We sell pool equipment under our own brand and have it made under contract. We want a corded robot that cleans private pools and that the owner can empty from above, at 20,000 a year.

1. It cleans the floor and walls of a rectangular pool up to 3 m deep, unattended. The owner may make one simple setting by hand for his pool. There is no remote control.
2. It travels at least 10 m a minute on the floor.
3. It filters at least 15 m³ an hour and catches anything from leaves to sand.
4. It holds at least 2.5 litres of debris. Any one filter may weigh 10 N more when full of wet debris, and must not drop it.
5. Filters come out and go back without tools while the robot stands upright, and rinse clean under a hose. Debris stays in when the pump stops. A filter that is not fully home must show at a glance.
6. It runs from our present poolside supply, 29 V DC and 180 W, through our four-core floating cable, 13 mm in diameter.
7. People will haul it out by hand or by the cable, with water still in it. Allow 150 N for each. It drains by itself.
8. Dry mass without cable is at most 10 kg.
9. In any setting it fits a storage space 560 mm square. With any handle raised it is at most 450 mm high.
10. Everything electrical in the robot is IP68 at 3 m. The rest stands chlorinated water from 5 to 35 °C, and sun.
11. A dealer can change the cable and the running gear with hand tools, without opening the sealed electrics.
12. The factory cost aim is €130, without supply and cable.

**Design reasoning**

**Heavy enough to sink, light enough to climb**

The mass limit settles the hull first. A tub big enough for pump and filters encloses about 12 litres. Sealed, it would float unless the robot weighed over 12 kg, and I have 10. So the hull floods, and only the motors and the board sit in a dry box.

To climb, the robot must be pressed to the wall harder than its weight in water drags it down. A propeller blowing straight out of the top does this with the filter flow itself. At 17 m³/h through a 68 mm duct the water leaves at 1.3 m/s, and 4.7 kg/s × 1.3 m/s gives 6 N. A centrifugal pump with a side outlet would filter as well but press on nothing. Two foam blocks under the shell lift 4.7 N each and should leave the robot about 3 N heavy, an estimate for the tank. Without them it would be over 12 N heavy, and 6 N of jet could not hold that on a wall.

**Filters on both sides of the pump**

Emptying from above rules out a bag under the robot. One large basket at one end would push the pump off centre, and its jet would press one end more than the other. I use two cassettes, front and rear, with mesh faces 136 mm apart and the motor unit between them. Its flange is 104 mm wide, which leaves 16 mm a side for water. Each cassette has a section of about 69 cm² over 24 cm, or 1.6 litres.

Water enters through a slot in a door at each cassette's foot. A rubber flap over the slot falls shut when the pump stops. The door swings open for the hose, and a hook has to keep it shut under the 10 N of debris. The lid's latch springs under a catch on the shell. Until it clicks, the cassette stands nearly 7 mm proud, so the owner sees it.

Under each cassette an intake rim can be screwed down from 11.5 to 5.5 mm above the floor.

**Turning without a second motor**

Two drive motors could steer. They would add a gearmotor, shaft, coupling, bearing, seals and motor bridge, which the €130 aim doesn't welcome. Laid end to end on one axis they would also widen the robot by about 70 mm, from 500 to 570 mm, past the storage limit. One motor drives both rollers, and the robot only runs to and fro.

The handle does the steering. Its cross tube is a foam-filled 50 mm pipe with about 4 N of net lift. Each arm ends on a pin that locks in one of nine notches, 3.75° apart, along a curved slot in the shell. Set fully diagonal, the handle is skewed 15°, and the float stands 209 mm × sin 15° = 54 mm to one side. On the wall this gives about 0.2 N m of turning moment, so the robot comes down on a new heading. The owner's one setting is the pair of notches. The arms can't grow much for more leverage: raised, the handle already stands 408 mm high.

**Drive and running gear**

The gearmotor gives 2.7 N m at 110 rpm. Toothed belts from a 20-tooth pulley to 30-tooth pulleys bring the rollers to 73 rpm. The tracks run on a 33.8 mm radius, so track speed is 0.26 m/s, or 15.6 m a minute. The hardest ordinary case is a start on dry paving: 83 N × 0.7 assumed friction × 42 mm = 2.4 N m at the rollers, or 1.6 N m at the motor. If one roller jams, its belt sees the motor's peak of 3.4 N m / 15.9 mm = 214 N, against 240 N for an AT5 belt 8 mm wide with nine teeth in mesh.

Each roller is a flooded 63 mm PVC pipe in a foam sleeve, with acetal wheels pressed into its ends. Stock pipe, sawn and drilled, needs no large mould. The roller bushes are bored 0.6 mm off centre, and turning them in their twelve-point seats tensions the belts, so no idlers are needed.

**One dry box**

The gearmotor lies across the bottom, the board above it, and the pump motor hangs in a tower of the lid. One box needs one large O-ring, where separate housings would need more joints and sealed leads between them. Each shaft leaves through two lip seals with grease between them. At 3 m the box floor sees 0.03 MPa, and 0.03 × 76² / (2 × 3²) gives about 10 MPa, against about 80 MPa at break for glass-filled PP; creep in the warm box is still to be worked out. The cable ends in a plug on a sealed bulkhead socket, so a cut cable can't flood the box. Three ribs of a screwed clamp bite 0.8 mm into the cable's jacket and take the pull before the plug does.

**Making it**

At 20,000 a year nearly everything is injection moulded, with 0.6° of draft. Shell, lids, side plates and handle arms are ASA, for the sun. The chassis is ABS. The cassettes are PP, moulded over their polyester mesh. Wheels, pulleys and latches are acetal, which runs well wet. Bearing and seal seats are moulded small and bored. Screws are A4 stainless. Motors, belts, seals, bearing, coupling and plugs are bought.

The motor unit is built and closed first, then lowered into the chassis and screwed from below. Rollers, tracks and belts follow, and the side plates capture them. The cable is plugged in and clamped, and the shell slides down over it and takes eight screws, which the lids hide.

**Against the list**

1. Coverage: to be tested. There is no encoder. The board reverses on time and motor current, so the pattern is partly chance. Climbing needs friction above about 0.5.
2. Speed: met. With a fifth lost under load it still makes 12 m a minute, against 10.
3. Flow: to be tested. Pitch × speed × swept area gives 25 m³/h without slip, and I expect about 17. Up to a tenth may pass the gaps between mouldings unfiltered, since shell and lids lift off freely. That leaves 15.3 m³/h against 15, so the baffles' 0.5 mm gap over the chassis needs a soft lip, which isn't in the model yet. The mesh has 0.1 mm openings, for fine sand; how soon it clogs, and whether leaves pass the doors' 10 mm slots, is part of the test.
4. Debris: volume met, at 3.2 litres against 2.5. The door's hook, and the lid's barbs that a lifted cassette hangs on, are to be tested under 10 N of debris.
5. Emptying: met for access and for the visible latch. How well the flaps hold sand and the mesh rinses clean is to be tested.
6. Supply: about 3 A × 24 V = 72 W at work, so met there. Both motors at rated torque take 7.4 A × 24 V = 178 W, which leaves nothing for losses, so the controller keeps the sum of their currents under 6.3 A. That is 151 W, and leaves 29 W, from which the loss in the four-core cable has yet to be worked out. To be tested.
7. Hauling: missed. In the lock pins, 75 N × 8 mm over 21 mm³ is 28 MPa, at most twice that with the handle gripped at one end, against 200 MPa at yield; arms, shell and clamp need a pull test. Beside 8.5 kg of robot, 150 N leaves room for 6.8 kg of water, and the hull can hold more. Four flap valves drain all but the last 3 mm, for which their slots must come lower. A fast lift will exceed the figure: with 12 litres aboard the pull is 20.5 kg × 9.8 = 201 N, plus the jerk of the lift. The model's handle, shell and cable clamp are sized for only 150 N. Still to be worked out are the jerk and, from it, the heads of the arms, the shell's ledges beside the cassettes and the clamp's grip on the jacket.
8. Mass: met, at an estimated 8.5 kg against 10.
9. Size: met. About 475 mm long and 500 mm wide at the worst handle settings, and 408 mm high, against 560 and 450.
10. Sealing: the shaft seals are rated for 1 bar against 0.3. IP68 is to be tested in the tank. So is life in warm chlorinated water, above all for the polyurethane belts and the acetal. Sun is open too: the acetal buttons and PVC float tube need UV-stabilised grades.
11. Service: met. The cable needs the shell's eight screws and the clamp's three. Each side plate comes off with four screws from outside, and the box stays shut.
12. Cost: not costed; parts, moulds and assembly must be priced before release. The single drive motor, brushed motors and stock pipe serve it.

design.py (build123d, millimetres) builds the pieces and their assembly, and ends with product, the parts list, where each made piece names the folder of its shop programs. Its other words: bodies: what moves as one, the first standing still; joins: how the copies of a body hold; joints: a tree, each at 0 in the pose drawn; after: joints that move first; holds_by: the pair that keeps a setting, or hand, or load; stops: copies that meet at the end of a range; loops: pins that close a linkage; couples: gears, screws, belts and cables; followers: pushed along until they touch; rolls: how it runs on the floor; springs: their two ends; cables: drawn only; order: each copy with the way it comes from, and how far; show: about six seconds of the product at work; comes_out: pulls right out; along: threaded on before the wire is fixed; limbs: a latch, tab or flap that bends as part of its piece; carries: the load of its use; yearly: how many are made in a year; spec: the ratings, loads, sizes and flows of such a product; turn: leaves its place by turning; drives: what moves each axis; tools: tool points with their payload. Part 1 of 4:

FILE: design.py
"""Tracked pool cleaner with two lift-out filter cassettes and a float handle.

x is travel, y is across, z is up. Pieces that lie across the robot are built along their own z,
which counts from the robot's middle plane; such a distance is called a station.
"""

import math
from functools import cache

from build123d import *


DRAFT = 0.6  # degrees, on every moulded wall
SLOPE = math.tan(math.radians(DRAFT))
WALL = 3
THIN = 2.5
ROOT_R, SMALL_ROOT_R = 1.2, 0.8  # inside corners of mouldings; the second in thin walls, and where a neighbour runs close
SMALL_SCREW, BODY_SCREW, PLATE_SCREW = 2.9, 3.5, 4.2  # thread-forming, A4 stainless
PILOT = {SMALL_SCREW: 2.35, BODY_SCREW: 2.85, PLATE_SCREW: 3.45}
CLEAR = {SMALL_SCREW: 3.3, BODY_SCREW: 4, PLATE_SCREW: 4.7, 4: 4.5}
BOSS = {SMALL_SCREW: 6.4, BODY_SCREW: 7.6, PLATE_SCREW: 8.8}
RIVET_D, RIVET_HOLE, RIVET_HEAD, RIVET_BULB = 4, 4.1, (8.4, 1.7), 5.8  # stainless blind rivets

# Shell: a cape with an hourglass plan over two flanks that are parts of one dome
CAPE_AXIS = 60  # height of the cross axis that the cape's sections fan round
CAPE = [  # degrees from upright, radius at the crown, half width, fall of the crown to the side, flare of the side
    (0, 210, 82, 2, 0), (4, 210, 91, 3, 0), (8, 211, 112, 6, 0), (15, 212, 141, 12, 2), (20, 213, 154, 14, 6), (26, 214, 164, 18, 11),
    (33, 213, 171, 21, 14), (39, 209, 175, 21, 12), (50, 198, 181, 18, 5), (65, 188, 186, 13, 1), (77, 184, 189, 8, 0), (88, 184, 190, 6, 0)]
CAPE_EDGE = 8  # blend of crown and side
FLANK_DOME = [(60, 266), (100, 259), (128, 250), (157, 233), (178, 209)]  # radius, height
FLANK_BAND = [(190.3, 180), (192.5, 138)]  # the cone that carries the slot
FLANK_LIP = [(194, 131), (198, 126), (200, 119), (201, 104)]
FLANK_PLAN = [(14, 75), (38, 100), (52, 124), (76, 146), (112, 164), (112, 215)]  # runs just inside the cape's side
HEM = [(0, 120), (50, 119), (90, 114.5), (125, 100), (152, 93), (210, 92)]  # lower edge, x and z
POST_AT, POST_D, POST_TOP = (72, 164.5), 36, 231
DISH_FLOOR, DISH_D, DISH_MOUTH, DISH_DEPTH = 260, 96, (116, 156), 12
OUTLET_D, BLEED_Y, BLEED_D = 70, 65, 3
SLOT_Z, SLOT_LENGTH, SLOT_HEIGHT = 170, 113, 10.6
GROMMET_AT, GROMMET_WAY, GROMMET_HOLE = (-111, -182.1, 153.5), (0.04, -0.994, 0.1), 27
LABEL_Z, LABEL_SIZE, LABEL_THICK = 209, (50, 23), 0.3

# Lid, and its recess and well in the shell
LID_PLAN = [(55.5, 0), (54, 24), (50, 47), (43, 68), (34, 84), (33, 96), (40, 110), (53, 124), (76, 139), (108, 150), (143, 154), (180, 156)]
LID_SEAM, SHUT_GAP = 1.5, 0.1  # the last is left where two mouldings lap to close the pump's suction side
RECESS = THIN + SHUT_GAP
SHELF_Z, LID_CORNER = 176, 14
WELL_IN, WELL_OUT, WELL_HALF, WELL_CORNER = 58.7, 129, 126.5, 11
COLLAR_LOW = [(70, 231), (112, SHELF_Z)]  # lower edge of the well's collar
SHELL_SCREWS = [(sx * 136, y) for sx in (1, -1) for y in (-90, -32, 32, 90)]
CREASE = [(122, 0), (118, 38), (107, 68), (91, 89), (75, 102)]  # upper edge of the sunk panel
PANEL_SIDE, PANEL_LOW, PANEL_DEPTH = [(85, 113), (105, 120), (140, 122), (190, 122)], 194, 3
POCKET_FLOOR, POCKET_R = 219, 62
GRIP_X, GRIP_TOP, GRIP_HALF, GRIP_WALL = 118, 232.7, 32, 1.8  # the pocket runs in under the crease, which leaves a ledge to lift by
SKIRT_RIBS, RIB_REACH, LATCH_GAP = (28, 56, 84, 112), 8, 14
SKIRT_OUT, SKIRT_IN = 0.6, -1  # from the outside of the cassette's rim
LID_PLAY = 0.3  # all round, for two mouldings that shrink unlike; the skirt's edge closes on the rim

# Cassette
MESH_X, CASSETTE_HALF, CASSETTE_CORNER = 68, 123, 4
FOOT_Z, FOOT_IN, FOOT_OUT, KNEE_Z = 31, 60, 94, 66
BACK_SLOPE = 0.19  # the outer face leans out over the roller
SEAM_Z, SEAM_SLOPE = 229, 0.58  # where frame and lid meet
WINDOWS, WINDOW_FIELD, WINDOW_BAR, WINDOW_SILL = (6, 3), 226, 4.4, 71
INNER_TOP, OUTER_TOP, MESH_THICK, MESH_LAP = 218, 186, 0.3, 4  # the lap still covers the windows of the tool, which is 1.6 % larger
NOTCH_HALF, NOTCH_BACK = 8, 67.5
RIM_OUT, TONGUE_HEIGHT, TONGUE_OUT = 125.4, 4, SKIRT_IN - LID_PLAY  # the lid's skirt laps this tongue all round, and holds the walls in
EDGE_STRIP, SHOE = (77, 0.6), ([(75, 61), (108, 92)], 0.8)  # what stands proud of each side: the strip's rear edge, the shoe's top edge
TAB_X, TAB_Z, TAB_HEIGHT, TAB_CORNER, TAB_SLIT, TAB_RIBS, TAB_RIB_PITCH, TAB_BEND = (76, 90), 192, 16, 2.5, 1.2, 4, 2.8, 3.3
SCOOP_X, SCOOP_HEIGHT, SCOOP_DEPTH = (74.5, 100), 22, 1.2  # the finger recess that the tab lies in
LEG_X, LEG_WIDTH, LEG_TIP, LEG_THICK, LEG_BEND = 88, 27, 170, 1.3, 3.4
LEG_WEB = 92.8  # behind this, over the barb, a web ties leg and skirt together
BARB_X, BARB_Z, BARB, BARB_WIDTH, BARB_HEIGHT = 97, 177, 1.5, 8, 4.5  # it passes behind the tab
DOOR_AXIS, DOOR_PIN, DOOR_HEEL = (88.2, 33.5), (3, 12), 3.4
DOOR_PLAY, DOOR_SEAT, DOOR_LAP, REBATE_END, HEEL_LIP = 0.15, 0.03, 1.3, 82.6, (35, 38.5, 1.3)
DOOR_BOSS, DOOR_GATE = 5.8, (75, 109)  # round each pin; the pad under the door that its sprue stands on
THROAT_X, THROAT_HALF, THROAT_TOP = (72.9, 83), 100, 38.5
FLAP_THICK, FLAP_LEG, FLAP_HALF = 0.8, 5, THROAT_HALF + 1.5
DOOR_HOOK_Z, HOOK_TOP, HOOK_THICK, HOOK_HALF, HOOK_LEAN, HOOK_TAPER = 46.5, 51.1, 1.4, 7.6, 0.2, 1
HOOK_LIP, HOOK_BEND = (4, 4, 1.7), 4.5  # reach, inner edge and thickness; degrees that free it
RAIL_X, RAIL_WIDTH, RAIL_OUT, RAIL_Z = 84, 3, 125, (41, 165)
CHANNEL_TOPS, CHANNEL_RIB, CHANNEL_LEAD = (74, 60), 2.2, (7, 10)  # inner and outer rib; width and height of the ramp on each
LIFT, TIP_BACK, TIP_AT, TIP_ABOUT = 225.7, 33.7, (-104, 0, 181), (-0.096, -0.875, -0.474)

# Lid latch
BUTTON_X, BUTTON_D, BUTTON_TOP, BUTTON_TILT, BUTTON_FOOT = 104, 20, 251, 30, 230
LATCH_AXIS, LATCH_PIN, LATCH_HUB, LATCH_ARM = (75.7, 220), (3, 28), 6, 3
NOSE_TIP, NOSE_BITE, NOSE_RISE, NOSE_LAND = (61.7, 244.6), 2.8, 0.52, 0.7
NOSE_ROOM = 1  # under the catch, so that a tall or warm cassette still clicks home
AJAR = NOSE_BITE * (1 + NOSE_RISE) + 2 * NOSE_LAND + NOSE_ROOM  # a cassette stands so high until it clicks home
HOUSING_X, HOUSING_HALF, HOUSING_FLOOR, HOUSING_TOP, HOUSING_WALL = (70.6, 116), 13.7, 201, 231, 1.7
HOUSING_SCREWS = [(98, 18.5), (98, -18.5)]
LATCH_SPRING = dict(wire=0.6, outer=7.5, active_coils=6, free_length=22, fitted_length=15)
RELEASE_TRAVEL, LATCH_TURN, LATCH_STOP = 6, 12.3, 208.6

# Handle
SLIDE_R, NOTCH_PITCH, NOTCHES = 190, 3.75, 9
NEAR_NOTCH, FAR_NOTCH, HANDLE_DROP = 1, 3, 12.6
HANDLE_SWING = 180.6  # until it lies on the other end
ARM_LENGTH, TUBE_D, TUBE_WALL, TUBE_END = 209, 50, 1.8, 164
ARM = [(0, 13, 235), (30, 14, 241), (60, 14.5, 245), (105, 16, 243), (150, 19, 233), (185, 21, 218), (209, 20, 205), (226, 14, 195)]  # along, half thickness, outer station
ARM_EDGE = [(-20, 209), (14, 209), (50, 214), (106, 210), (147, 189), (169, 165), (184, 143)]  # its open side
HEAD_D, HEAD_MOUTH, HEAD_END, HEAD_TILT, HEAD_RIVET = 57, 138, 201, 18, 148
HUB_D, HUB_IN, HUB_WEB, HUB_OUT, HUB_BORE = 29.5, 198, 216, 238, 24
LOCK_PIN_D, LOCK_HEAD, LOCK_SOCKET, LOCK_TIP = 6, (10, 4), (4, 2.4), 237
LOCK_THREAD, LOCK_BLANK, LOCK_RUN_OUT = 4, 3.55, 1.2  # M4, rolled
LOCK_BUTTON = (227, 239, 244.5)  # stations of hub, spring seat and crown
BUTTON_HOLE = (238.5, 240.2)  # where its thread and its drilled hole end
BUTTON_RELIEF = (4.3, 229.2)  # diameter and end of the bore that clears the run-out of the pin's thread
BUTTON_KEY = (1.6, 10.3, 232.3)  # width, radius and end of the two ribs that keep it from turning
LOCK_SPRING = dict(wire=1, outer=16, active_coils=5, free_length=36, fitted_length=LOCK_BUTTON[1] - HUB_WEB)
LOCK_TRAVEL = 5
BRACKET_R, NOTCH_FLOOR, BRACKET_HEIGHT = (180.9, 184.9), 183.2, 24.6
BRACKET_SCREW, BRACKET_TOP = (44, 165), SLOT_Z + 12
SLIDER_TONGUE, SLIDER_FLANGE, SLIDER_NOSE = (14, 10), (24, 16), 193.5

# Side plate: outlines (x, z) from the rim to the outer face, by station
PLATE = {
    184: [(0, 118.5), (50, 117.5), (90, 112.5), (125, 98), (155, 86), (177, 68), (184, 44), (176, 19), (150, 9), (115, 10), (60, 11), (0, 11)],
    203: [(0, 109), (50, 107), (90, 100), (125, 88), (153, 80), (174, 65), (181, 44), (174, 21), (150, 11), (115, 12), (60, 13), (0, 13)],
    215: [(0, 88), (50, 85), (90, 77), (122, 68), (148, 64), (164, 57), (170, 43), (165, 28), (148, 20), (115, 20), (60, 21), (0, 21)]}
HUBCAP_D, HUBCAP_OUT = 48, 219
SCREW_POSTS, REST_POSTS = [[(sx * x, z) for sx in (1, -1)] for x, z in ((74, 48), (60, 97))]
PEG_D, PEG_END, PEG_PLAY, PEG_THREAD, GUIDE_ROOM = 9, 190, 0.12, (138, 172), (152, 181.5)
PEG_FLOAT, PEG_LEAD_IN, SOCKET_WALL = 1.2, (0.6, 0.8), 2  # play of the sockets that don't locate the plate, and along its slot
SCREW_WELL, SCREW_HOLE, SCREW_SEAT = 8.7, 5, PEG_END + WALL  # the side plates are screwed on from outside

# Running gear
AXLE_Z, ROLLER_X, BRUSH_D, BRUSH_END = 42, 147.6, 84, 137.5
ROLLER_TUBE, TUBE_HALF, SPIGOT_TIP, PUSH_FIT, WHEEL_SCREW, VENT_D = (63, 2.5), 152.5, 110, 0.08, 144.5, 6
FLANGE_D, DRUM, STUB_HEX, STUB_D, STUB_SHOULDER, STUB_END = 77, (155, 179), 15, 11.7, 202.2, 213
END_FLOAT, TRACK_STRETCH = 1, 1.2  # the first at each end of a roller
TRACK_WIDTH, TRACK_R, TRACK_BAND, TRACK_LUGS, LUG_R, RIB_R, WHEEL_TEETH = 23, 32, 3, 32, 7, 2, 17
BELT_PITCH, BELT_TEETH, BELT_WIDTH, BELT_LANES, DRIVE_TEETH, ROLLER_TEETH = 5, 84, 8, (186, 195.8), 20, 30  # AT5: 240 N on nine teeth
BELT_TOOTH, PULLEY_GAP, BELT_CORD, BELT_BACK = (3.62, 2.5, 1.2), (3.75, 2.7, 1.3), 0.61, 1.5  # root, tip and depth; the cords lie so far over the pulley
CHEEK_D, CHEEK_IN = 52, 200.2
GUIDE_D, GUIDE_FLANGE = 42, 50
GUIDES = [(sx * 37.6, AXLE_Z - TRACK_R + RIB_R + GUIDE_D / 2) for sx in (1, -1)]
ROLLER_BUSH, BUSH_THROW = (12, 17, 8.5, 22), 0.6  # bore, hexagon, length, flange; its bore is off centre, and it is turned a twelfth at a time to tension a belt
BUSH_FLANGE, DRIVE_BUSH, DRIVE_BUSH_SEAT = 1.2, (8, 10, 7.5, 15), 194.7  # bore, seat, length, flange
BUSH_SEAT = STUB_SHOULDER + END_FLOAT + BUSH_FLANGE

# Chassis
FLOOR_Z, CHASSIS_HALF, CHASSIS_END, CHASSIS_CORNER, LEDGE_END = 14, 134.5, 99.6, 8, 141
CHASSIS_RIM = [(0, 236), (52, 236), (78, 230), (102, 212), (119.5, 190), (121, SHELF_Z - WALL), (150, SHELF_Z - WALL)]  # its step leans 5 degrees
INTAKE_X, INTAKE_HALF, RIM_TOP, RIM_TRAVEL = (69.5, 86.5), 102, 30, 6
ADJUSTER_X, ADJUSTER_Y, ADJUSTER_SEAT, ADJUSTER_TOP, ADJUSTER_LENGTH = 53.5, 70, 24, 36, 40
ADJUSTERS = [(ADJUSTER_X, sy * ADJUSTER_Y) for sy in (-1, 1)]
RIM_SPRING = dict(wire=0.7, outer=7.4, active_coils=7, free_length=20, fitted_length=ADJUSTER_SEAT - FLOOR_Z)
DRAIN_AT, DRAIN_SLOT, DRAIN_SEAT, DRAIN_FLAP, DRAIN_STUD, DRAIN_STUDS = (68, 25), (20, 10), 135.5, (28, 24, 1), 3.6, [(-8, 11), (8, 11)]
CABLE_D, CABLE_BEND = 13, 39.5
CLAMP_Z, CLAMP_FACE, CLAMP_FALL = 164.5, 144, 7.5  # the cable lies in the clamp's joint face, and falls so many degrees toward the grommet
CABLE_PORT, CLAMP_END, CLAMP_RIBS, CLAMP_BORE = (-34, 1, 14.2), -66, (-44, -54), 11.4  # the port passes the inner plug; the end wall is a third rib
CLAMP_SCREWS = [(-54, 12.5), (-54, -12.5), (6.5, 0)]
STEADY_Y, STEADY_GAP = 117, 0.45
STAY_THICK, STAY_PLAY = 2.2, (0.15, 0.6)  # ribs that hold a cassette's walls in against the suction; play at the door, and at the top
BACK_STAYS, BACK_STAY_Z, BACK_STAY_TAPER = 5, (150, 160), 5  # count; where they start and end their run-out; degrees on each flank
FRONT_STAYS, FRONT_STAY_X, FRONT_STAY_Z, FRONT_STAY_LEAD = 4, 54, (33, 39), 3  # count; free edge; foot, top and width of the ramp
LEAD_D, LEAD_BEND, LEAD_LEVELS = 1.6, 5.5, (74, 89.7)
PLUG_AT, PLUG_TURN, PLUG_D, PLUG_LENGTH = (-28, -388), -8, 30, 64

# Under the shell
BAFFLE_Y, BAFFLE_END, BAFFLE_THICK = 135, 127, 2.7
BAFFLE_GAP = 0.5  # to the rim of the chassis, so that the shell seats on the two ledges alone
BAFFLE_STEPS = [(-80, 80, 256), (77, 110, 245), (107, BAFFLE_END, 226)]  # from, to, height of the root
TRIM_SIZE, TRIM_CORNER, TRIM_Y, TRIM_TOP = (100, 80, 66), 6, 90, 243
TRIM_BOSSES, TRIM_BOSS_TIP, TRIM_WASHER = [(20, 15), (-20, 15)], 226, (4.3, 12, 1)
TRIM_HOLE, TRIM_BORE, TRIM_BORE_DEPTH = 7.5, 16, 47.7  # the washer bears on the cone that the drill leaves

# Motor unit
BOX_Z, BOX_HALF, BOX_Y, BOX_CORNER, BOX_FLANGE = (FLOOR_Z + WALL + 0.5, 92), 38, (-92, 43), 8, (52, -105, 57)
SIDE_SCREWS, END_SCREWS = [(sx * 47.5, y) for sx in (1, -1) for y in (-88, -28, 36)], [(0, -100.2), (0, 52.2)]
BOX_SCREWS = SIDE_SCREWS + END_SCREWS
BOX_FEET, FOOT_SEAT, BOX_BOSS = [(x, y) for x, y in SIDE_SCREWS if y != -28], 53, 18
END_LUG, BOARD_PILOT = 8.5, 11  # height of the lug over the drive cap; depth of the holes for the board's screws
LID_PANEL, LID_RIB = WALL + 0.5, (2.6, 12)
GASKET_PLAN, GASKET_CORD, GASKET_SQUEEZE = (40.5, -93.2, 45.2, 10), 3, 0.77
CAP_WALL, CAP_R, CAP_RING, CAP_LEG = 4, (20.3, 24.3), (42, 2), 9
CAP_LUGS = (18.2, 3, 24)  # inner radius, height and degrees of the four lugs that centre a cap
CAP_SCREWS = [(sx * 25.5, sy * 14.8) for sx in (1, -1) for sy in (1, -1)]
MOTOR_PCD, MOTOR_SPIGOT, SHAFT_D, SHAFT_FLAT = 32, 25, 8, 7
BEARING, BEARING_SEAT, BEARING_AT = (8, 22, 7), 21.94, 127.5  # 608; its seat is bored
SEAL_SEAT, SEAL_WIDTH, SEAL_LAND = 22, 7, 10  # the last is the drive shaft under its seals
DRIVE_SEALS, PUMP_SEALS, SLINGER = (136.5, 144.5), (206, 214), (7.6, 28, 2)  # two lip seals a shaft, with grease between them
DRIVE_FACE, GEARBOX, DRIVE_CAN, DRIVE_STUB, MOTOR_TAPPED = -BOX_Y[0] - CAP_WALL, (42, 50), 67, 22, 8
COUPLING_D, COUPLING, COUPLING_HUB, SET_SCREW = 20, (97, 127), 10, (4, 6)  # a jaw coupling takes up what the gearmotor is out of line
SNOUT_END, LAND_END, CROSS_PIN, SHAFT_END = 152, 153, 172, 202.5
CROSS_PIN_SIZE, SLIP_D, NOSE_D, CENTRE_DEPTH = (3, 16), 7.98, 6.6, 2
END_JOURNAL, END_JOURNAL_AT = 7.7, 192  # the end runs wet in its bush, with 0.3 of play
PUMP_FACE, PUMP_MOTOR, PUMP_SHAFT, TOWER_D = 196, (63, 100), 47, 75
PUMP_POST_R, DUCT_Z, DUCT_BORE = 43.5, (228, DISH_FLOOR - WALL - SHUT_GAP), 68
PROPELLER_D, BLADES, BLADE_PITCH, PROPELLER_HUB = 65, 4, 48, (15, 224, PUMP_FACE + PUMP_SHAFT + WALL)
INLET_Y, INLET_THREAD, INNER_PLUG = -63, 10, (25, 6.5, 29.5)  # the bulkhead socket; diameter and ends of its plug over the lid
BOARD_Z, BOARD_PLAN, BOARD_THICK = 66, (32, -77, 35), 1.6
PROBES, PROBE_PIN = [(28.5, -62.5), (28.5, -58.5)], (1, 48, 0.7)  # diameter, length, height of the tips over the floor
BOARD_SCREWS = [(sx * 27.5, y) for sx in (1, -1) for y in (-72, 30)]
SOCKETS, SOCKET_PITCH, SOCKET_HEIGHT = {"J1": (-5.94, -38), "J2": (-1.98, 0), "J3": (-3.96, 26)}, 3.96, 16.5  # pin 1 of the keyed JST VH headers; height with the plug on

# Outlet grille
GRILLE_D, GRILLE_RIM, GRILLE_CROWN, GRILLE_HUB, GRILLE_RING, SPOKES, SPOKE = 92, 39, 14, 6.5, 28, 18, 1.6
GRILLE_SCREW_R, GRILLE_SCREW_TURN = 41.3, -40


# Plain forms that the pieces share

def cone(d0, d1, z0, z1):
    """Round about z: d0 across at z0, d1 at z1."""
    if z1 < z0:
        return cone(d1, d0, z1, z0)
    base = Plane.XY.offset(z0)
    return Solid.make_cylinder(d0 / 2, z1 - z0, base) if d0 == d1 else Solid.make_cone(d0 / 2, d1 / 2, z1 - z0, base)


def rod(d, z0, z1):
    return cone(d, d, z0, z1)


def peg(d, root, tip):
    """A boss or a cored hole, d across at its root and drafted toward its tip."""
    return cone(d, d - 2 * SLOPE * abs(tip - root), root, tip)


def stem(d, root, tip):
    """The same, d across at its tip."""
    return cone(d + 2 * SLOPE * abs(tip - root), d, root, tip)


def turned(points, arc=360):
    """An outline (radius, z) revolved about z."""
    return Solid.revolve(Face(Wire.make_polygon([(r, 0, z) for r, z in points])), arc, Axis.Z)


def blend(d, z, radius):
    """The round foot of a hub, d across, that stands on a face at that height."""
    return rod(d + 2 * radius, z, z + radius) - Solid.make_torus(d / 2 + radius, radius, Plane.XY.offset(z + radius))


def block(x0, x1, y0, y1, z0, z1):
    return Solid.make_box(abs(x1 - x0), abs(y1 - y0), abs(z1 - z0), Plane((min(x0, x1), min(y0, y1), min(z0, z1))))


def frame(x0, x1, y0, y1, corner, z, grow=0):
    """A level rectangle with round corners."""
    with BuildSketch(Plane.XY.offset(z)) as outline:
        with Locations(((x0 + x1) / 2, (y0 + y1) / 2)):
            if corner:
                RectangleRounded(x1 - x0 + 2 * grow, y1 - y0 + 2 * grow, max(corner + grow, 0.3))
            else:
                Rectangle(x1 - x0 + 2 * grow, y1 - y0 + 2 * grow)
    return outline.sketch.wire()


def pad(x0, x1, y0, y1, root, tip, corner=0, grow=0):
    """A rib, pad or pocket, of these sizes at its root and drafted toward its tip."""
    return Solid.make_loft([frame(x0, x1, y0, y1, corner, root, grow), frame(x0, x1, y0, y1, corner, tip, grow - SLOPE * abs(tip - root))], True)


def edges_where(part, test):
    """The edges whose ends and middle all pass a test."""
    return part.edges().filter_by(lambda edge: all(test(edge @ along) for along in (0, 0.5, 1)))


def level_edges(part, z, within=1000):
    """The edges that lie flat at a height, within a distance of the z axis."""
    return edges_where(part, lambda p: abs(p.Z - z) < 0.01 and math.hypot(p.X, p.Y) < within)


def upright(edge):
    return abs((edge % 0).Z) > 0.9


def roots(part, z):
    """Where ribs, bosses and pockets meet the level faces at a height: the inner edges of those faces."""
    return [edge for face in part.faces() if face.is_planar and abs(face.center().Z - z) < 0.01 and abs(face.normal_at().Z) > 0.99 for wire in face.inner_wires() for edge in wire.edges()]


def eased(pocket, mouth, radius):
    """The core of a pocket, with all its edges rounded but those of its mouth, which lies at that height."""
    with BuildPart() as core:
        add(pocket)
        fillet(core.edges() - level_edges(core.part, mouth), radius)
    return core.part


def across(points, half):
    """An outline (x, z) drawn out to both sides of y = 0."""
    return Solid.extrude(Face(Wire.make_polygon([(x, -half, z) for x, z in points])), (0, 2 * half, 0))


def tub(outline, half_width, corner):
    """An outline (x, z) between two leaning sides, with its upright edges rounded."""
    low, top = min(z for _, z in outline), max(z for _, z in outline)
    with BuildPart() as body:
        with BuildSketch(Plane.YZ):
            Polygon(*[(sy * half_width(z), z) for sy, z in ((1, low), (1, top), (-1, top), (-1, low))], align=None)
        extrude(amount=200, both=True)
        add(across(outline, 200), mode=Mode.INTERSECT)
        fillet([edge for edge in body.edges() if abs((edge % 0).Z) > 0.5], corner)
    return body.part


def drawn(points, root, tip, shrink):
    """An outline (x, y) round the z axis, drafted by scaling toward its tip."""
    return Solid.make_loft([Wire.make_polygon([(x * f, y * f, z) for x, y in points]) for f, z in ((1, root), (shrink, tip))], True)


def polar(radius, degrees):
    return radius * math.cos(math.radians(degrees)), radius * math.sin(math.radians(degrees))


def hexagon(flats, root, tip):
    return drawn([polar(flats / math.sqrt(3), 60 * k) for k in range(6)], root, tip, 1 - 2 * SLOPE * abs(tip - root) / flats)


def between(rows, at):
    """The row at any place of a table, on a smooth curve through its rows."""
    k = max(0, min(len(rows) - 2, sum(row[0] <= at for row in rows) - 1))
    a, b = rows[k], rows[k + 1]
    step, t = b[0] - a[0], (at - a[0]) / (b[0] - a[0])

    def rate(i, column):
        before, after = rows[max(i - 1, 0)], rows[min(i + 1, len(rows) - 1)]
        return step * (after[column] - before[column]) / (after[0] - before[0])

    return [(1 + 2 * t) * (1 - t) ** 2 * a[c] + t * (1 - t) ** 2 * rate(k, c) + t * t * (3 - 2 * t) * b[c] + t * t * (t - 1) * rate(k + 1, c) for c in range(1, len(a))]


def beside(points, gap):
    """A chain of points moved square to itself, to its left."""
    moved = []
    for k, (u, v) in enumerate(points):
        (u0, v0), (u1, v1) = points[max(k - 1, 0)], points[min(k + 1, len(points) - 1)]
        length = math.hypot(u1 - u0, v1 - v0)
        moved.append((u - gap * (v1 - v0) / length, v + gap * (u1 - u0) / length))
    return moved


def both_sides(points):
    """Points (x, y) that start on y = 0, with their mirror image before them."""
    return [(x, -y) for x, y in points[:0:-1]] + list(points)


def arch(foot, shoulder, top, blend):
    """A section, the same to both sides of y = 0: two sides, two blends, and a crown that is drawn toward top."""
    flip = lambda p: Vector(p.X, -p.Y, p.Z)
    side_end = shoulder + (foot - shoulder).normalized() * blend
    crown_end = shoulder + (top - shoulder).normalized() * blend
    return Wire([Edge.make_line(foot, side_end), Edge.make_bezier(side_end, shoulder, crown_end), Edge.make_bezier(crown_end, top, flip(crown_end)),
                 Edge.make_bezier(flip(crown_end), flip(shoulder), flip(side_end)), Edge.make_line(flip(side_end), flip(foot)), Edge.make_line(flip(foot), foot)])


HALF_TURN = Rot(0, 0, 180)
ENDS = [Rot(0, 0, 0), HALF_TURN]  # front and rear
NEAR = Rot(90, 0, 0)  # lays a piece's z toward the near side, its y upward
SIDES = [NEAR, HALF_TURN * NEAR]
OVER = Rot(180, 0, 0)


# The skin. Each body takes an inset: 0 gives its outside, a wall's thickness the room inside it.

@cache
def cape(inset):
    rows = [(-a, *rest) for a, *rest in CAPE[:0:-1]] + CAPE
    sections = []
    for k in range(-22, 23):
        angle = CAPE[-1][0] * k / 22
        crown, half, fall, flare = between(rows, angle)
        before, after = between(rows, angle - 1), between(rows, angle + 1)
        run = math.radians(2) * (crown - fall)
        narrow = half - inset * math.hypot(1, (after[1] - before[1]) / run)
        crown -= inset * math.hypot(1, (after[0] - before[0]) / run)
        fall *= (narrow / half) ** 2
        out = Vector(math.sin(math.radians(angle)), 0, math.cos(math.radians(angle)))
        place = lambda y, radius: Vector(0, y, CAPE_AXIS) + out * radius
        sections.append(arch(place(narrow + flare, 40), place(narrow, crown - fall), place(0, crown + fall), CAPE_EDGE - inset))
    return Solid.make_loft(sections)


@cache
def flank_dome(inset):
    outline = beside(FLANK_DOME + FLANK_BAND[:1], -inset)[:-1]
    top, low = [(r - inset, z) for r, z in FLANK_BAND]
    lip = beside(FLANK_BAND[1:] + FLANK_LIP, -inset)[1:]
    band = Vector(low) - Vector(top)
    with BuildPart() as dome:
        with BuildSketch(Plane.XZ):
            with BuildLine():
                Spline(*outline, top, tangents=((1, -0.12), band))
                Line(top, low)
                Spline(low, *lip, tangents=(band, band))
                Polyline(lip[-1], (outline[0][0], lip[-1][1]), outline[0])
            make_face()
        revolve(axis=Axis.Z)
    return dome.part


@cache
def flank(inset):
    with BuildPart() as side:
        with BuildSketch():
            Polygon(*FLANK_PLAN, *[(-x, y) for x, y in FLANK_PLAN[::-1]], align=None)
        extrude(amount=300)
        add(flank_dome(inset), mode=Mode.INTERSECT)
    return side.part


def post(inset):
    """A round-headed bumper that sinks into the flank."""
    r, middle = POST_D / 2 - inset, POST_TOP - POST_D / 2
    with BuildPart() as bumper:
        with BuildSketch(Plane.XZ):
            with BuildLine():
                head = CenterArc((0, middle), r, DRAFT, 90 - DRAFT)
                Polyline(head @ 0, (r + 100 * SLOPE, middle - 100), (0, middle - 100), head @ 1)
            make_face()
        revolve(axis=Axis.Z)
    return bumper.part


def dish(inset):
    with BuildPart() as hollow:
        with BuildSketch(Plane.XY.offset(DISH_FLOOR - inset)):
            Ellipse(DISH_D / 2 + 0.4 * inset, DISH_D / 2 + 0.4 * inset + 0.5)
        with BuildSketch(Plane.XY.offset(DISH_FLOOR + DISH_DEPTH)):
            Ellipse(DISH_MOUTH[0] / 2 + 1.3 * inset, DISH_MOUTH[1] / 2 + 2.6 * inset)
        loft(ruled=True)
    return hollow.part


@cache
def under_hem(rise):
    """All that lies below the shell's lower edge."""
    line = [(-x, z) for x, z in HEM[:0:-1]] + HEM
    with BuildPart() as below:
        with BuildSketch(Plane.XZ):
            with BuildLine():
                Spline(*[(x, z + rise) for x, z in line])
                Polyline((HEM[-1][0], HEM[-1][1] + rise), (300, HEM[-1][1] + rise), (300, -50), (-300, -50), (-300, HEM[-1][1] + rise), (-HEM[-1][0], HEM[-1][1] + rise))
            make_face()
        extrude(amount=300, both=True)
    return below.part


def lid_trim(grow):
    """What lies above the lid's lower edge and its two round corners."""
    side, low = LID_PLAN[-2][1] + 3, SHELF_Z - (grow if grow >= 0 else grow * SHUT_GAP / LID_SEAM)
    with BuildPart() as field:
        with BuildSketch(Plane.YZ):
            with BuildLine() as edge:
                Polyline((side + grow + 60, 300), (side + grow - 4, low), (-side - grow + 4, low), (-side - grow - 60, 300), close=True)
                fillet(edge.vertices().group_by(Axis.Y)[0], LID_CORNER + grow)
            make_face()
        extrude(amount=200)
    return field.part


@cache
def lid_field(grow, lean):
    """What stands over the lid's outline; lean is its draft, positive if it widens upward."""
    with BuildPart() as field:
        for z in (165, 285):
            with BuildSketch(Plane.XY.offset(z)):
                with BuildLine():
                    edge = Spline(*beside(both_sides(LID_PLAN), grow + lean * (z - 230)))
                    Line(edge @ 1, edge @ 0)
                make_face()
        loft(ruled=True)
        add(lid_trim(grow), mode=Mode.INTERSECT)
    return field.part


def well(grow):
    """The opening for a cassette, seen from above; it widens upward."""
    return pad(WELL_IN, 200, -WELL_HALF, WELL_HALF, 290, 160, WELL_CORNER, grow + 60 * SLOPE)


def collar(inset):
    (x0, z0), (x1, z1) = COLLAR_LOW
    return well(inset) & across([(40, z0 - inset), (x0, z0 - inset), (x1, z1 - inset), (210, z1 - inset), (210, 300), (40, 300)], 150)


@cache
def skin(inset):
    recess = lid_field(inset, SLOPE) - cape(RECESS + inset)
    with BuildPart() as body:
        add(cape(inset))
        with Locations(*ENDS):
            add(flank(inset))
        with Locations(*[(sx * POST_AT[0], sy * POST_AT[1], 0) for sx in (1, -1) for sy in (1, -1)]):
            add(post(inset))
        add(dish(inset), mode=Mode.SUBTRACT)
        with Locations(*ENDS):
            add(recess, mode=Mode.SUBTRACT)
        with Locations(*ENDS):
            add(collar(inset), mode=Mode.SUBTRACT)
    return body.part


def finger_pocket(inset):
    """The round floor of the lid's finger pocket, which widens outward."""
    return Pos(GRIP_X, 0, POCKET_FLOOR + POCKET_R) * Rot(0, 90, 0) * peg(2 * (POCKET_R + inset + 80 * SLOPE), 80, -60)


@cache
def lid_skin(inset):
    """The cape with the lid's sunk panel and finger pocket."""
    with BuildPart() as field:
        for z, grow in ((PANEL_LOW - inset, inset - 0.7), (PANEL_LOW + 90, inset + 0.9)):
            with BuildSketch(Plane.XY.offset(z)):
                with BuildLine():
                    corner = (CREASE[-1][0] - 1.4 * grow, CREASE[-1][1])
                    crease = both_sides(beside(both_sides(CREASE), grow)[len(CREASE) - 1:-1] + [corner])
                    side = [corner] + beside([CREASE[-1], *PANEL_SIDE], grow)[1:]
                    Spline(*crease)
                    Spline(*side)
                    Spline(*[(x, -y) for x, y in side])
                    Line(side[-1], (side[-1][0], -side[-1][1]))
                make_face()
        loft(ruled=True)
    with BuildPart() as body:
        add(cape(inset))
        add(field.part - (cape(PANEL_DEPTH + inset) - finger_pocket(inset)), mode=Mode.SUBTRACT)
    return body.part


@cache
def plate_skin(inset):
    stations, outlines = list(PLATE), list(PLATE.values())
    sections = []
    for k, (station, half) in enumerate(PLATE.items()):
        a, b = max(k - 1, 0), min(k + 1, 2)
        ring = half + [(-x, z) for x, z in half[-2:0:-1]]
        steep = [math.dist(p, q) / (stations[b] - stations[a]) for p, q in zip(outlines[a], outlines[b])]
        steep += steep[-2:0:-1]
        closed = [ring[-1], *ring, ring[0]]
        z = station + inset * (-1, 0, -1)[k]
        gaps = [inset * (math.hypot(1, s) - s * (k != 1) * (1 if k else -1)) for s in steep]
        points = [(*beside(closed, -gap)[i + 1], z) for i, gap in enumerate(gaps)]
        sections.append(Wire([Edge.make_spline(points, periodic=True, parameters=list(range(len(points) + 1)))]))
    r = HUBCAP_D / 2
    with BuildPart() as body:
        add(Solid.make_loft(sections))
        with Locations((ROLLER_X, AXLE_Z, 0), (-ROLLER_X, AXLE_Z, 0)):
            add(turned([(0, 200), (r + 1 - inset, 200), (r - inset, HUBCAP_OUT - 1.5 - 0.6 * inset), (r - 1.5 - 0.6 * inset, HUBCAP_OUT - inset),
                        (r - 6 + 0.2 * inset, HUBCAP_OUT - inset), (r - 9 + 0.2 * inset, HUBCAP_OUT - 2 - inset), (0, HUBCAP_OUT - 2 - inset)]))
    return body.part


@cache
def arm_skin(inset):
    sections, (first, last) = [], (ARM[0][0], ARM[-1][0] - inset)
    for k in range(16):
        x = first + (last - first) * k / 15
        half, top = between(ARM, x)
        top -= inset * math.hypot(1, (between(ARM, x + 1)[1] - between(ARM, x - 1)[1]) / 2)
        foot = Vector(x, half - inset + 1.5, 130 - inset)
        sections.append(arch(foot, Vector(x, half - inset, top - 1.5), Vector(x, 0, top + 1.5), 9 - inset))
    with BuildPart() as head:
        add(peg(HEAD_D - 2 * inset, HEAD_MOUTH - inset, HEAD_END + 20))
        split(bisect_by=Plane((0, 0, HEAD_END - inset), z_dir=(math.tan(math.radians(HEAD_TILT)), 0, 1)), keep=Keep.BOTTOM)
        fillet(head.faces().sort_by(Axis.Z)[-1].edges(), 6 - inset)
    with BuildPart() as body:
        add(Solid.make_loft(sections))
        add(arm_opening(-inset), mode=Mode.SUBTRACT)
        with Locations((ARM_LENGTH, 0, 0)):
            add(head.part)
    return body.part


def arm_opening(rise):
    """All that lies on the open side of the arm's edge."""
    edge = beside(ARM_EDGE, rise)
    with BuildPart() as room:
        with BuildSketch(Plane.XZ):
            with BuildLine():
                Spline(*edge[1:])
                Polyline(edge[-1], (260, edge[-1][1]), (260, 100), (edge[0][0], 100), edge[0], edge[1])
            make_face()
        extrude(amount=60, both=True)
    return room.part


# Shell, chassis and side plates

def slot_cutter():
    """The handle's slot in a flank."""
    return pad(-SLOT_LENGTH / 2, SLOT_LENGTH / 2, SLOT_Z - SLOT_HEIGHT / 2, SLOT_Z + SLOT_HEIGHT / 2, 205, 172, SLOT_HEIGHT / 2 - 0.4, 17 * SLOPE)


def grommet_cutter():
    return NEAR * Pos(GROMMET_AT[0], GROMMET_AT[2]) * peg(GROMMET_HOLE + 0.2, 8 - GROMMET_AT[1], -8 - GROMMET_AT[1])


def catch():
    """The hook in the well that the lid's latch springs under."""
    x, z = NOSE_TIP[0] + NOSE_BITE, NOSE_TIP[1] + NOSE_ROOM + NOSE_BITE * NOSE_RISE
    root = WELL_IN - 1.5
    return across([(root, z - (x - root) * NOSE_RISE), (x, z), (x, z + NOSE_LAND), (x - 4.2, z + NOSE_LAND + 4.2), (root, z + NOSE_LAND + 4.2)], 2.2)


GRILLE_SCREWS = [polar(GRILLE_SCREW_R, GRILLE_SCREW_TURN + turn) for turn in (0, 180)]
BRACKET_SCREWS = [(sx * BRACKET_SCREW[0], sy * BRACKET_SCREW[1]) for sy in (-1, 1) for sx in (1, -1)]


def baffle():
    """A rib that comes down on a side wall of the chassis, so that the pump draws through the cassettes"""
    y0, y1, low = BAFFLE_Y - BAFFLE_THICK / 2, BAFFLE_Y + BAFFLE_THICK / 2, SHELF_Z - WALL
    with BuildPart() as rib:
        for x0, x1, root in BAFFLE_STEPS:
            add([pad(*sorted((sx * x0, sx * x1)), y0, y1, root, low) for sx in ((1, -1) if x0 > 0 else (1,))])
        add([pad(*sorted((sx * (BAFFLE_END - BAFFLE_THICK), sx * (BAFFLE_END - 0.1))), WELL_HALF + 1, BAFFLE_Y, BAFFLE_STEPS[-1][2], low) for sx in (1, -1)])
        add(chassis_profile(-BAFFLE_GAP), mode=Mode.SUBTRACT)
        add(skin(WALL / 2), mode=Mode.INTERSECT)
    return rib.part


def trim_bosses():
    """Two screw bosses for a trim float, each with crossed ribs that the float rises against"""
    with BuildPart() as bosses:
        with Locations(*[(x, TRIM_Y + y) for x, y in TRIM_BOSSES]):
            add(stem(BOSS[BODY_SCREW], DISH_FLOOR, TRIM_BOSS_TIP))
            with PolarLocations(0, 2, angular_range=180):
                add(pad(-11, 11, -1.1, 1.1, DISH_FLOOR, TRIM_TOP))
            add(peg(PILOT[BODY_SCREW], TRIM_BOSS_TIP - 1, TRIM_BOSS_TIP + 24), mode=Mode.SUBTRACT)
        add(flank_dome(WALL / 2), mode=Mode.INTERSECT)
    return bosses.part


@cache
def make_trim_float():
    length, width, height = TRIM_SIZE
    r, shoulder = TRIM_BORE / 2, TRIM_BORE_DEPTH - height / 2
    with BuildPart() as trim:  # closed-cell foam of 40 kg a cubic metre; two leave the robot 3 N heavy under water
        with BuildSketch():
            RectangleRounded(length, width, TRIM_CORNER)
            with Locations(*TRIM_BOSSES):
                Circle(TRIM_HOLE / 2, mode=Mode.SUBTRACT)
        extrude(amount=height / 2, both=True)
        with Locations(*TRIM_BOSSES):
            add(turned([(0, -height), (r, -height), (r, shoulder), (0, shoulder + r / math.tan(math.radians(59)))]), mode=Mode.SUBTRACT)
    return trim.part


@cache
def make_shell():
    opening = well(0) & block(0, WELL_OUT, -150, 150, 150, 300)
    bracket_bosses = [Pos(x, y) * stem(BOSS[BODY_SCREW], 240, BRACKET_TOP) & flank_dome(WALL / 2) for x, y in BRACKET_SCREWS]
    with BuildPart() as shell:
        add(skin(0))
        add(skin(WALL), mode=Mode.SUBTRACT)
        add(under_hem(0), mode=Mode.SUBTRACT)
        add([end * opening for end in ENDS], mode=Mode.SUBTRACT)
        add([*bracket_bosses, *[end * catch() for end in ENDS], *[Pos(at) * peg(BOSS[SMALL_SCREW], DISH_FLOOR - 1, DISH_FLOOR - 11) for at in GRILLE_SCREWS]])
        with Locations(*ENDS):
            add([baffle(), trim_bosses()])
        add([rod(OUTLET_D, DISH_FLOOR - 5, DISH_FLOOR + 1),
             *[Pos(0, y) * peg(BLEED_D, 275, 255) for y in (BLEED_Y, -BLEED_Y)],
             *[Pos(at) * peg(PILOT[SMALL_SCREW], DISH_FLOOR + 1, DISH_FLOOR - 12) for at in GRILLE_SCREWS],
             *[Pos(at) * peg(PILOT[BODY_SCREW], BRACKET_TOP - 1, BRACKET_TOP + 27) for at in BRACKET_SCREWS],
             *[Pos(at) * rod(CLEAR[BODY_SCREW], SHELF_Z - WALL - 1, SHELF_Z + 1) for at in SHELL_SCREWS],
             *[side * slot_cutter() for side in SIDES], grommet_cutter()], mode=Mode.SUBTRACT)
    return shell.part


def chassis_side(z):
    """Station of the outside of the chassis at a height."""
    return CHASSIS_HALF + SLOPE * (z - FLOOR_Z)


def chassis_tub(inset):
    end = [(CHASSIS_END + BACK_SLOPE * (z - FOOT_Z) - inset, z) for z in (FLOOR_Z + inset, 240 + inset)]
    return tub(end + [(-x, z) for x, z in end[::-1]], lambda z: chassis_side(z) - inset, CHASSIS_CORNER - inset)


def chassis_profile(drop=0):
    rim = [(x - drop, z - drop) for x, z in CHASSIS_RIM[1:]]
    return across([(-x, z) for x, z in rim[::-1]] + rim + [(rim[-1][0], 0), (-rim[-1][0], 0)], 200)


PEGS = GUIDES + SCREW_POSTS + REST_POSTS
PLATE_SCREWS = GUIDES + SCREW_POSTS
CLAMP_PLACE = Pos(0, CLAMP_Z) * Rot(0, 0, CLAMP_FALL)


def snout():
    """The outside of the drive cap, which the chassis wall centres."""
    return stem(SEAL_SEAT + 2 * WALL, DRIVE_FACE + CAP_WALL + CAP_LEG, SNOUT_END)


def cable_groove(d, x0, x1):
    """Along the cable, in the clamp's own frame."""
    return Pos(0, 0, CLAMP_FACE) * Rot(0, 90, 0) * rod(d, x0, x1)


def clamp_outline(grow):
    """The port and the cable's trough, with a margin."""
    x0, x1, half = CABLE_PORT
    with BuildSketch(Plane.XY.offset(CLAMP_FACE)) as outline:
        with Locations(((x0 + x1) / 2, 0)):
            RectangleRounded(x1 - x0 + 2 * grow, 2 * (half + grow), 9 + grow)
        with Locations((CLAMP_END, 0)):
            Rectangle(x0 - CLAMP_END + 5, CABLE_D + 1 + 2 * grow, align=(Align.MIN, Align.CENTER))
    return outline.sketch.face()


def clamp_seat():
    """A frame round the cable's port, and a trough with three saddles"""
    root, half = CHASSIS_HALF, (CABLE_D + 1) / 2
    with BuildPart() as seat:
        extrude(clamp_outline(THIN), amount=root - CLAMP_FACE, taper=-DRAFT)
        with Locations(*CLAMP_SCREWS):
            add(stem(BOSS[BODY_SCREW], root, CLAMP_FACE))
        add(pad(CLAMP_END + 2.4, CABLE_PORT[0] + 9, -half, half, CLAMP_FACE, root) - [pad(x - 1.2, x + 1.2, -12, 12, root, CLAMP_FACE + 1) for x in CLAMP_RIBS], mode=Mode.SUBTRACT)
        add(cable_groove(CLAMP_BORE, CLAMP_END - 1, CABLE_PORT[0]), mode=Mode.SUBTRACT)
    return seat.part


@cache
def make_cable_clamp():
    hood = CABLE_PORT[1] - 12
    with BuildPart() as clamp:  # three ribs bite 0.8 into the cable's jacket; its flange shuts the port
        extrude(clamp_outline(THIN), amount=WALL)
        with BuildSketch(Plane.XY.offset(CLAMP_FACE)):
            with Locations((CLAMP_SCREWS[0][0], 0)):
                SlotCenterToCenter(2 * CLAMP_SCREWS[0][1], 12, rotation=90)
            with Locations((CLAMP_SCREWS[2][0] - 4, 0)):
                SlotCenterToCenter(8, 10)
        extrude(amount=WALL)
        add([cable_groove(CABLE_D + 1 + 2 * THIN, CLAMP_END, hood), Pos(hood, 0, CLAMP_FACE) * Solid.make_sphere((CABLE_D + 1) / 2 + THIN)])
        split(bisect_by=Plane.XY.offset(CLAMP_FACE))
        add(cable_groove(CABLE_D + 1, CLAMP_END + 2.4, hood) - [pad(x - 1.2, x + 1.2, -12, 12, CLAMP_FACE + 9, CLAMP_FACE - 1) for x in CLAMP_RIBS], mode=Mode.SUBTRACT)
        add([Pos(hood, 0, CLAMP_FACE) * Solid.make_sphere((CABLE_D + 1) / 2), cable_groove(CLAMP_BORE, CLAMP_END - 1, CABLE_PORT[0])], mode=Mode.SUBTRACT)
        with Locations(*CLAMP_SCREWS):
            add(rod(CLEAR[BODY_SCREW], CLAMP_FACE, CLAMP_FACE + WALL), mode=Mode.SUBTRACT)
    return clamp.part


def chassis_ports(near):
    """The holes in one side wall and its pegs, by station."""
    inner, (w, h), (floor, mouth) = CHASSIS_HALF - WALL - 1, DRAIN_SLOT, PEG_THREAD
    ports = [Pos(at) * (stem(CLEAR[PLATE_SCREW], PEG_END + 1, mouth) + peg(PILOT[PLATE_SCREW] + 0.15, mouth, floor)) for at in PLATE_SCREWS]
    ports += [Pos(at) * peg(PEG_D - 3.8, PEG_END + 1, floor) for at in REST_POSTS]
    ports += [Pos(sx * DRAIN_AT[0], DRAIN_AT[1]) * pad(-w / 2, w / 2, -h / 2, h / 2, DRAIN_SEAT + 1, inner, 3) for sx in (1, -1)]
    ports += [Pos(sx * DRAIN_AT[0], DRAIN_AT[1]) * Pos(at) * rod(DRAIN_STUD - 0.1, inner, DRAIN_SEAT + 1) for sx in (1, -1) for at in DRAIN_STUDS]
    if near:
        x0, x1, half = CABLE_PORT
        ports += [Pos(0, AXLE_Z) * rod(SEAL_SEAT + 2 * (WALL + SLOPE * (SNOUT_END - inner) + 0.05), inner, DRAIN_SEAT + 1),
                  CLAMP_PLACE * pad(x0, x1, -half, half, CLAMP_FACE + 1, inner, 9),
                  *[CLAMP_PLACE * Pos(at) * peg(PILOT[BODY_SCREW] + 0.05, CLAMP_FACE + 1, inner) for at in CLAMP_SCREWS]]
    return ports

def channel():
    """Two ribs that take the rail of a cassette: the ramp of the inner one centres its foot, then that of the outer one leads the rail in"""
    low, (inner_top, outer_top), (wide, high) = FLOOR_Z + 1, CHANNEL_TOPS, CHANNEL_LEAD
    grow, gap = SLOPE * (RAIL_Z[0] - low), RAIL_WIDTH / 2 + 0.15
    x0, y0, x1, y1 = RAIL_X - gap, cassette_side(RAIL_Z[0]) + SHOE[1] + 0.3, RAIL_X + gap, RAIL_OUT - 1.8
    ramp = lambda edge, top: across([(edge, top - high), (edge + wide, top), (edge, top)], 200)
    with BuildPart() as inner:  # on the side wall
        add(pad(x0 - CHANNEL_RIB, x0, y0, CHASSIS_HALF - 1, low, inner_top, grow=grow))
        add(Rot(0, 0, 90) * ramp(y0, inner_top), mode=Mode.SUBTRACT)
    with BuildPart() as outer:  # on the end wall
        add(pad(x1, LEDGE_END, y1, y1 + CHANNEL_RIB, low, outer_top, grow=grow))
        add(chassis_tub(WALL / 3), mode=Mode.INTERSECT)
        add(ramp(x1, outer_top), mode=Mode.SUBTRACT)
    return [inner.part, outer.part]


def back_stay():
    """A rib of the end wall, behind a bar of the cassette: it keeps the back wall on the door's lip, and its mesh off the chassis"""
    (near, far), lip, (high, top) = STAY_PLAY, HEEL_LIP[0], BACK_STAY_Z
    wall = lambda z: CHASSIS_END - WALL + BACK_SLOPE * (z - FOOT_Z)
    low, x = FLOOR_Z + WALL, back_face(lip) + near
    with BuildPart() as stay:
        with BuildSketch(Plane((wall(low), 0, low), x_dir=(0, 1, 0), z_dir=(BACK_SLOPE, 0, 1))) as section:
            Trapezoid(STAY_THICK, WALL, 90 - BACK_STAY_TAPER, align=(Align.CENTER, Align.MIN))
            Rectangle(3 * STAY_THICK, 1, align=(Align.CENTER, Align.MAX))
            fillet(section.vertices().group_by(Axis.Y)[1].sort_by(Axis.X)[1:3], SMALL_ROOT_R)
        extrude(amount=top)
        add(across([(x - SLOPE * (lip - low), low), (x, lip), (back_face(high) + far, high), (wall(top), top), (wall(top), low)], 200), mode=Mode.INTERSECT)
    return stay.part


def front_stay():
    """A rib from the collar, whose horn keeps the cassette's flared wall on the door's front edge"""
    (foot, top), under, x, collar = FRONT_STAY_Z, FOOT_Z - 1, FOOT_IN - STAY_PLAY[0], INTAKE_X[0]
    with BuildPart() as stay:
        add(pad(FRONT_STAY_X, collar - 1, -STAY_THICK / 2, STAY_THICK / 2, FLOOR_Z + WALL, top))
        add(across([(x, under), (x - SLOPE * (foot - under), foot), (x - FRONT_STAY_LEAD, top), (collar, top), (collar, under)], 200), mode=Mode.SUBTRACT)
    return stay.part


@cache
def make_chassis():
    floor, rim, (x0, x1), (w, h, _) = FLOOR_Z + WALL, SHELF_Z - WALL, INTAKE_X, DRAIN_FLAP
    with BuildPart() as fittings:  # what stands out of each side wall
        for x, z in PEGS:  # they carry the side plate, and two of them the guide rollers
            add([Pos(x, z) * stem(PEG_D + 2.6, chassis_side(z) - 1, GUIDE_ROOM[0]), Pos(x, z) * peg(PEG_D, GUIDE_ROOM[0], PEG_END)])
        with Locations(*[(sx * DRAIN_AT[0], DRAIN_AT[1]) for sx in (1, -1)]):
            add(block(-w / 2, w / 2, -8, h - 8, CHASSIS_HALF - 1, DRAIN_SEAT))
    bar_pitch = (WINDOW_FIELD + WINDOW_BAR) / WINDOWS[0]
    foot, root, crest = [(CHASSIS_END + BACK_SLOPE * (z - FOOT_Z), z) for z in (rim - 2 * WALL, rim - WALL, rim)]
    on_wall = lambda p, inset=0: abs(abs(p.Y) - chassis_side(p.Z) + inset) < 0.02
    on_end = lambda p: abs(abs(p.X) - CHASSIS_END - BACK_SLOPE * (p.Z - FOOT_Z) + WALL) < 0.3
    with BuildPart() as ledge:  # under the shell
        add(across([foot, root, (LEDGE_END, rim - WALL), (LEDGE_END, rim), (crest[0] - 2, rim)], WELL_HALF + 1))
        fillet(level_edges(ledge.part, rim - WALL).filter_by(Axis.Y).sort_by(Axis.X)[0], ROOT_R)
    with BuildPart() as chassis:
        add(chassis_tub(0))
        add(chassis_tub(WALL), mode=Mode.SUBTRACT)
        fillet(level_edges(chassis.part, floor), WALL / 2)
        add(chassis_profile(), mode=Mode.INTERSECT)
        with Locations(*ENDS):
            add(ledge.part)
            with Locations((0, STEADY_Y), (0, -STEADY_Y)):  # ribs that keep the cassette's latch under its catch
                x = back_face(rim) + STEADY_GAP
                add(across([(x - 0.15, rim - 13), (x, rim), (x + WALL, rim), (x + 1, rim - 13)], 1.1))
            add(pad(x0, x1, -INTAKE_HALF, INTAKE_HALF, floor, FOOT_Z, 3, 2.2))  # collar that the cassette lands on
            add([side for rib in channel() for side in (rib, rib.mirror(Plane.XZ))])
            with GridLocations(0, bar_pitch, 1, FRONT_STAYS):
                add(front_stay())
            with Locations(*ADJUSTERS):
                add([peg(12.8, floor, ADJUSTER_SEAT + 2), peg(8.6, ADJUSTER_SEAT + 2, ADJUSTER_TOP)])
        with Locations(*SHELL_SCREWS):
            add(peg(BOSS[BODY_SCREW], rim - 1, rim - 13))
        with Locations(*SIDES):
            add(fittings.part)
        fillet(edges_where(chassis.part, on_wall).filter_by(lambda edge: edge.is_closed), SMALL_ROOT_R)  # the pegs' roots
        add(NEAR * CLAMP_PLACE * clamp_seat())
        with Locations(*ENDS):
            add(pad(x0, x1, -INTAKE_HALF, INTAKE_HALF, FLOOR_Z - 1, FOOT_Z + 1, 3), mode=Mode.SUBTRACT)
        chamfer(roots(chassis.part, FLOOR_Z), 0.6)  # leads the intake rims in, and clears their roots
        with Locations(*ENDS):
            with Locations(*ADJUSTERS):
                add([peg(8.4, FLOOR_Z - 1, ADJUSTER_SEAT), rod(4, ADJUSTER_SEAT, ADJUSTER_TOP + 1)], mode=Mode.SUBTRACT)  # spring seat, M4
        with Locations(*SHELL_SCREWS):
            add(peg(PILOT[BODY_SCREW], rim + 1, rim - 14), mode=Mode.SUBTRACT)
        with Locations(*BOX_FEET):
            add(peg(13, floor, FOOT_SEAT))
            add([peg(8.4, FLOOR_Z - 1, FOOT_SEAT - WALL), rod(CLEAR[BODY_SCREW], floor, FOOT_SEAT + 1)], mode=Mode.SUBTRACT)
        add([side * port for side in SIDES for port in chassis_ports(side is NEAR)], mode=Mode.SUBTRACT)
        fillet(roots(chassis.part, floor), ROOT_R)
        fillet(edges_where(chassis.part, lambda p: (on_wall(p, WALL) and abs(p.X) < RAIL_X or on_end(p)) and p.Z < CHANNEL_TOPS[0] + 1).filter_by(lambda edge: upright(edge) and edge.length > 20), SMALL_ROOT_R)  # guide ribs
        fillet(edges_where(chassis.part, lambda p: on_wall(p) and abs(p.X) < 5 - CLAMP_END and abs(p.Z - CLAMP_Z) < 30), SMALL_ROOT_R)  # the cable clamp's seat
        with Locations(*ENDS):
            with GridLocations(0, bar_pitch, 1, BACK_STAYS):
                add(back_stay())
    return chassis.part


def bush_seat():
    """Twelve points, for the hexagon of a roller's bush."""
    _, flats, length, _ = ROLLER_BUSH
    corners = [polar(flats / math.sqrt(3) if k % 2 == 0 else flats / 2 / math.cos(math.radians(15)), 15 * k) for k in range(24)]
    return drawn(corners, BUSH_SEAT, BUSH_SEAT + length + 0.6, 1 - 2 * SLOPE * (length + 0.6) / flats)


def peg_socket(play_x, play_z):
    """A post of the side plate, with the socket for a peg of the chassis"""
    mouth, (lead, deep), thick = GUIDE_ROOM[1], PEG_LEAD_IN, SOCKET_WALL + SLOPE * (HUBCAP_OUT - GUIDE_ROOM[1])
    d = PEG_D - 2 * SLOPE * (mouth - GUIDE_ROOM[0])

    def outline(z, grow):
        with BuildSketch(Plane.XY.offset(z)) as section:
            if play_x > play_z:
                SlotOverall(d + play_x + 2 * grow, d + play_z + 2 * grow)
            else:
                Circle((d + play_z) / 2 + grow)
        return section.sketch.wire()

    with BuildPart() as socket:
        add(Solid.make_loft([outline(mouth, SOCKET_WALL), outline(HUBCAP_OUT, thick)], True))
        add(Solid.make_loft([outline(mouth, lead), outline(mouth + deep, -SLOPE * deep), outline(PEG_END, -SLOPE * (PEG_END - mouth))], True), mode=Mode.SUBTRACT)
    return socket.part


@cache
def make_side_plate():
    wall, top = 2.8, HUBCAP_OUT
    bore, seat, length, _ = DRIVE_BUSH
    with BuildPart() as posts:
        with Locations(GUIDES[0]):  # a round socket and a slot, beside the drive's bush, locate the plate; the other four only seat it
            add(peg_socket(PEG_PLAY, PEG_PLAY))
        with Locations(GUIDES[1]):
            add(peg_socket(PEG_FLOAT, PEG_PLAY))
        with Locations(*SCREW_POSTS, *REST_POSTS):
            add(peg_socket(PEG_FLOAT, PEG_FLOAT))
        with Locations(*REST_POSTS):
            add(peg(PEG_D - 2.2, PEG_END, top), mode=Mode.SUBTRACT)
        with Locations((ROLLER_X, AXLE_Z + BUSH_THROW), (-ROLLER_X, AXLE_Z + BUSH_THROW)):
            add(stem(ROLLER_BUSH[3] + 1.6, top, BUSH_SEAT))
            add([bush_seat(), peg(ROLLER_BUSH[1] - 1, BUSH_SEAT, top)], mode=Mode.SUBTRACT)
        with Locations((0, AXLE_Z)):
            add(stem(seat + 5, top, DRIVE_BUSH_SEAT))
            add([rod(seat - 0.09, DRIVE_BUSH_SEAT, DRIVE_BUSH_SEAT + length - 1), peg(bore + 1.4, DRIVE_BUSH_SEAT, top + 1)], mode=Mode.SUBTRACT)
        add(plate_skin(wall / 2) + block(-130, 130, 20, 108, 100, min(PLATE) + 1), mode=Mode.INTERSECT)
    with BuildPart() as plate:
        add(plate_skin(0))
        add(plate_skin(wall), mode=Mode.SUBTRACT)
        add(posts.part)
        fillet(roots(plate.part, max(PLATE) - wall) + roots(plate.part, top - 2 - wall), SMALL_ROOT_R)  # the posts, and the rollers' bosses behind the hub caps
        with Locations(*PLATE_SCREWS):
            add([stem(SCREW_WELL, top, SCREW_SEAT), rod(SCREW_HOLE, PEG_END, SCREW_SEAT)], mode=Mode.SUBTRACT)
    return plate.part


@cache
def make_roller_bush():
    bore, flats, length, flange = ROLLER_BUSH
    face = BUSH_SEAT - BUSH_FLANGE
    with BuildPart() as bush:
        with Locations((0, BUSH_THROW)):
            add([rod(flange, face, BUSH_SEAT), hexagon(flats + PUSH_FIT, BUSH_SEAT, BUSH_SEAT + length)])
        add([peg(bore + 0.1, face, BUSH_SEAT + length), cone(bore + 1.1, bore, face, face + 0.6)], mode=Mode.SUBTRACT)
    return bush.part


@cache
def make_grille():
    with BuildPart() as dome:
        with BuildSketch(Plane.XZ):
            with BuildLine():
                Polyline((0, GRILLE_CROWN), (0, 0), (GRILLE_D / 2, 0), (GRILLE_D / 2 - 0.1, 1.5))
                SagittaArc((GRILLE_D / 2 - 0.1, 1.5), (GRILLE_RIM, 4), -0.8)
                TangentArc((0, GRILLE_CROWN), (GRILLE_RIM, 4), tangent=(1, 0))
            make_face()
        revolve(axis=Axis.Z)
    top = GRILLE_CROWN + 1
    with BuildPart() as grille:
        add(rod(GRILLE_D + 2, 0, top) - stem(2 * GRILLE_RIM, top, 0))
        add(turned([(GRILLE_RING - SPOKE / 2, 0), (GRILLE_RING + SPOKE / 2, 0), (GRILLE_RING + 0.5, top), (GRILLE_RING - 0.5, top)]))
        add(peg(2 * GRILLE_HUB, 0, top))
        with PolarLocations(0, SPOKES, 10):
            add(pad(GRILLE_HUB - 1, GRILLE_RIM + 1, -SPOKE / 2, SPOKE / 2, 0, top))
        with Locations(*GRILLE_SCREWS):
            add(peg(13, 0, top))
        add(dome.part, mode=Mode.INTERSECT)
        add(peg(2 * GRILLE_HUB - 4, 0, GRILLE_CROWN - THIN), mode=Mode.SUBTRACT)
        with Locations(*GRILLE_SCREWS):
            add([rod(CLEAR[SMALL_SCREW], 0, 2), stem(9.5, top, 1.6)], mode=Mode.SUBTRACT)
    return grille.part


@cache
def make_grommet():
    bore, groove = CABLE_D / 2, GROMMET_HOLE / 2
    with BuildPart() as grommet:
        with BuildSketch(Plane.XZ):
            with BuildLine():
                Polyline((11, 4), (10.2, 6), (bore + 1, 6.5), (bore, 5.5), (bore, -WALL + 1), (groove - 4, -WALL - 3), (groove, -WALL - 3), (groove + 2, -WALL - 1),
                         (groove + 2, -WALL), (groove, -WALL), (groove, 0), (20, 0), (20, 1.2))
                SagittaArc((20, 1.2), (11, 4), -0.8)
            make_face()
        revolve(axis=Axis.Z)
    return grommet.part


def make_label():
    w, h = LABEL_SIZE
    with BuildPart() as label:
        add(flank_dome(-LABEL_THICK))
        add(pad(-w / 2, w / 2, LABEL_Z - h / 2, LABEL_Z + h / 2, 200, 140, 1.5).moved(NEAR), mode=Mode.INTERSECT)
        add(flank_dome(-0.02), mode=Mode.SUBTRACT)
    return label.part
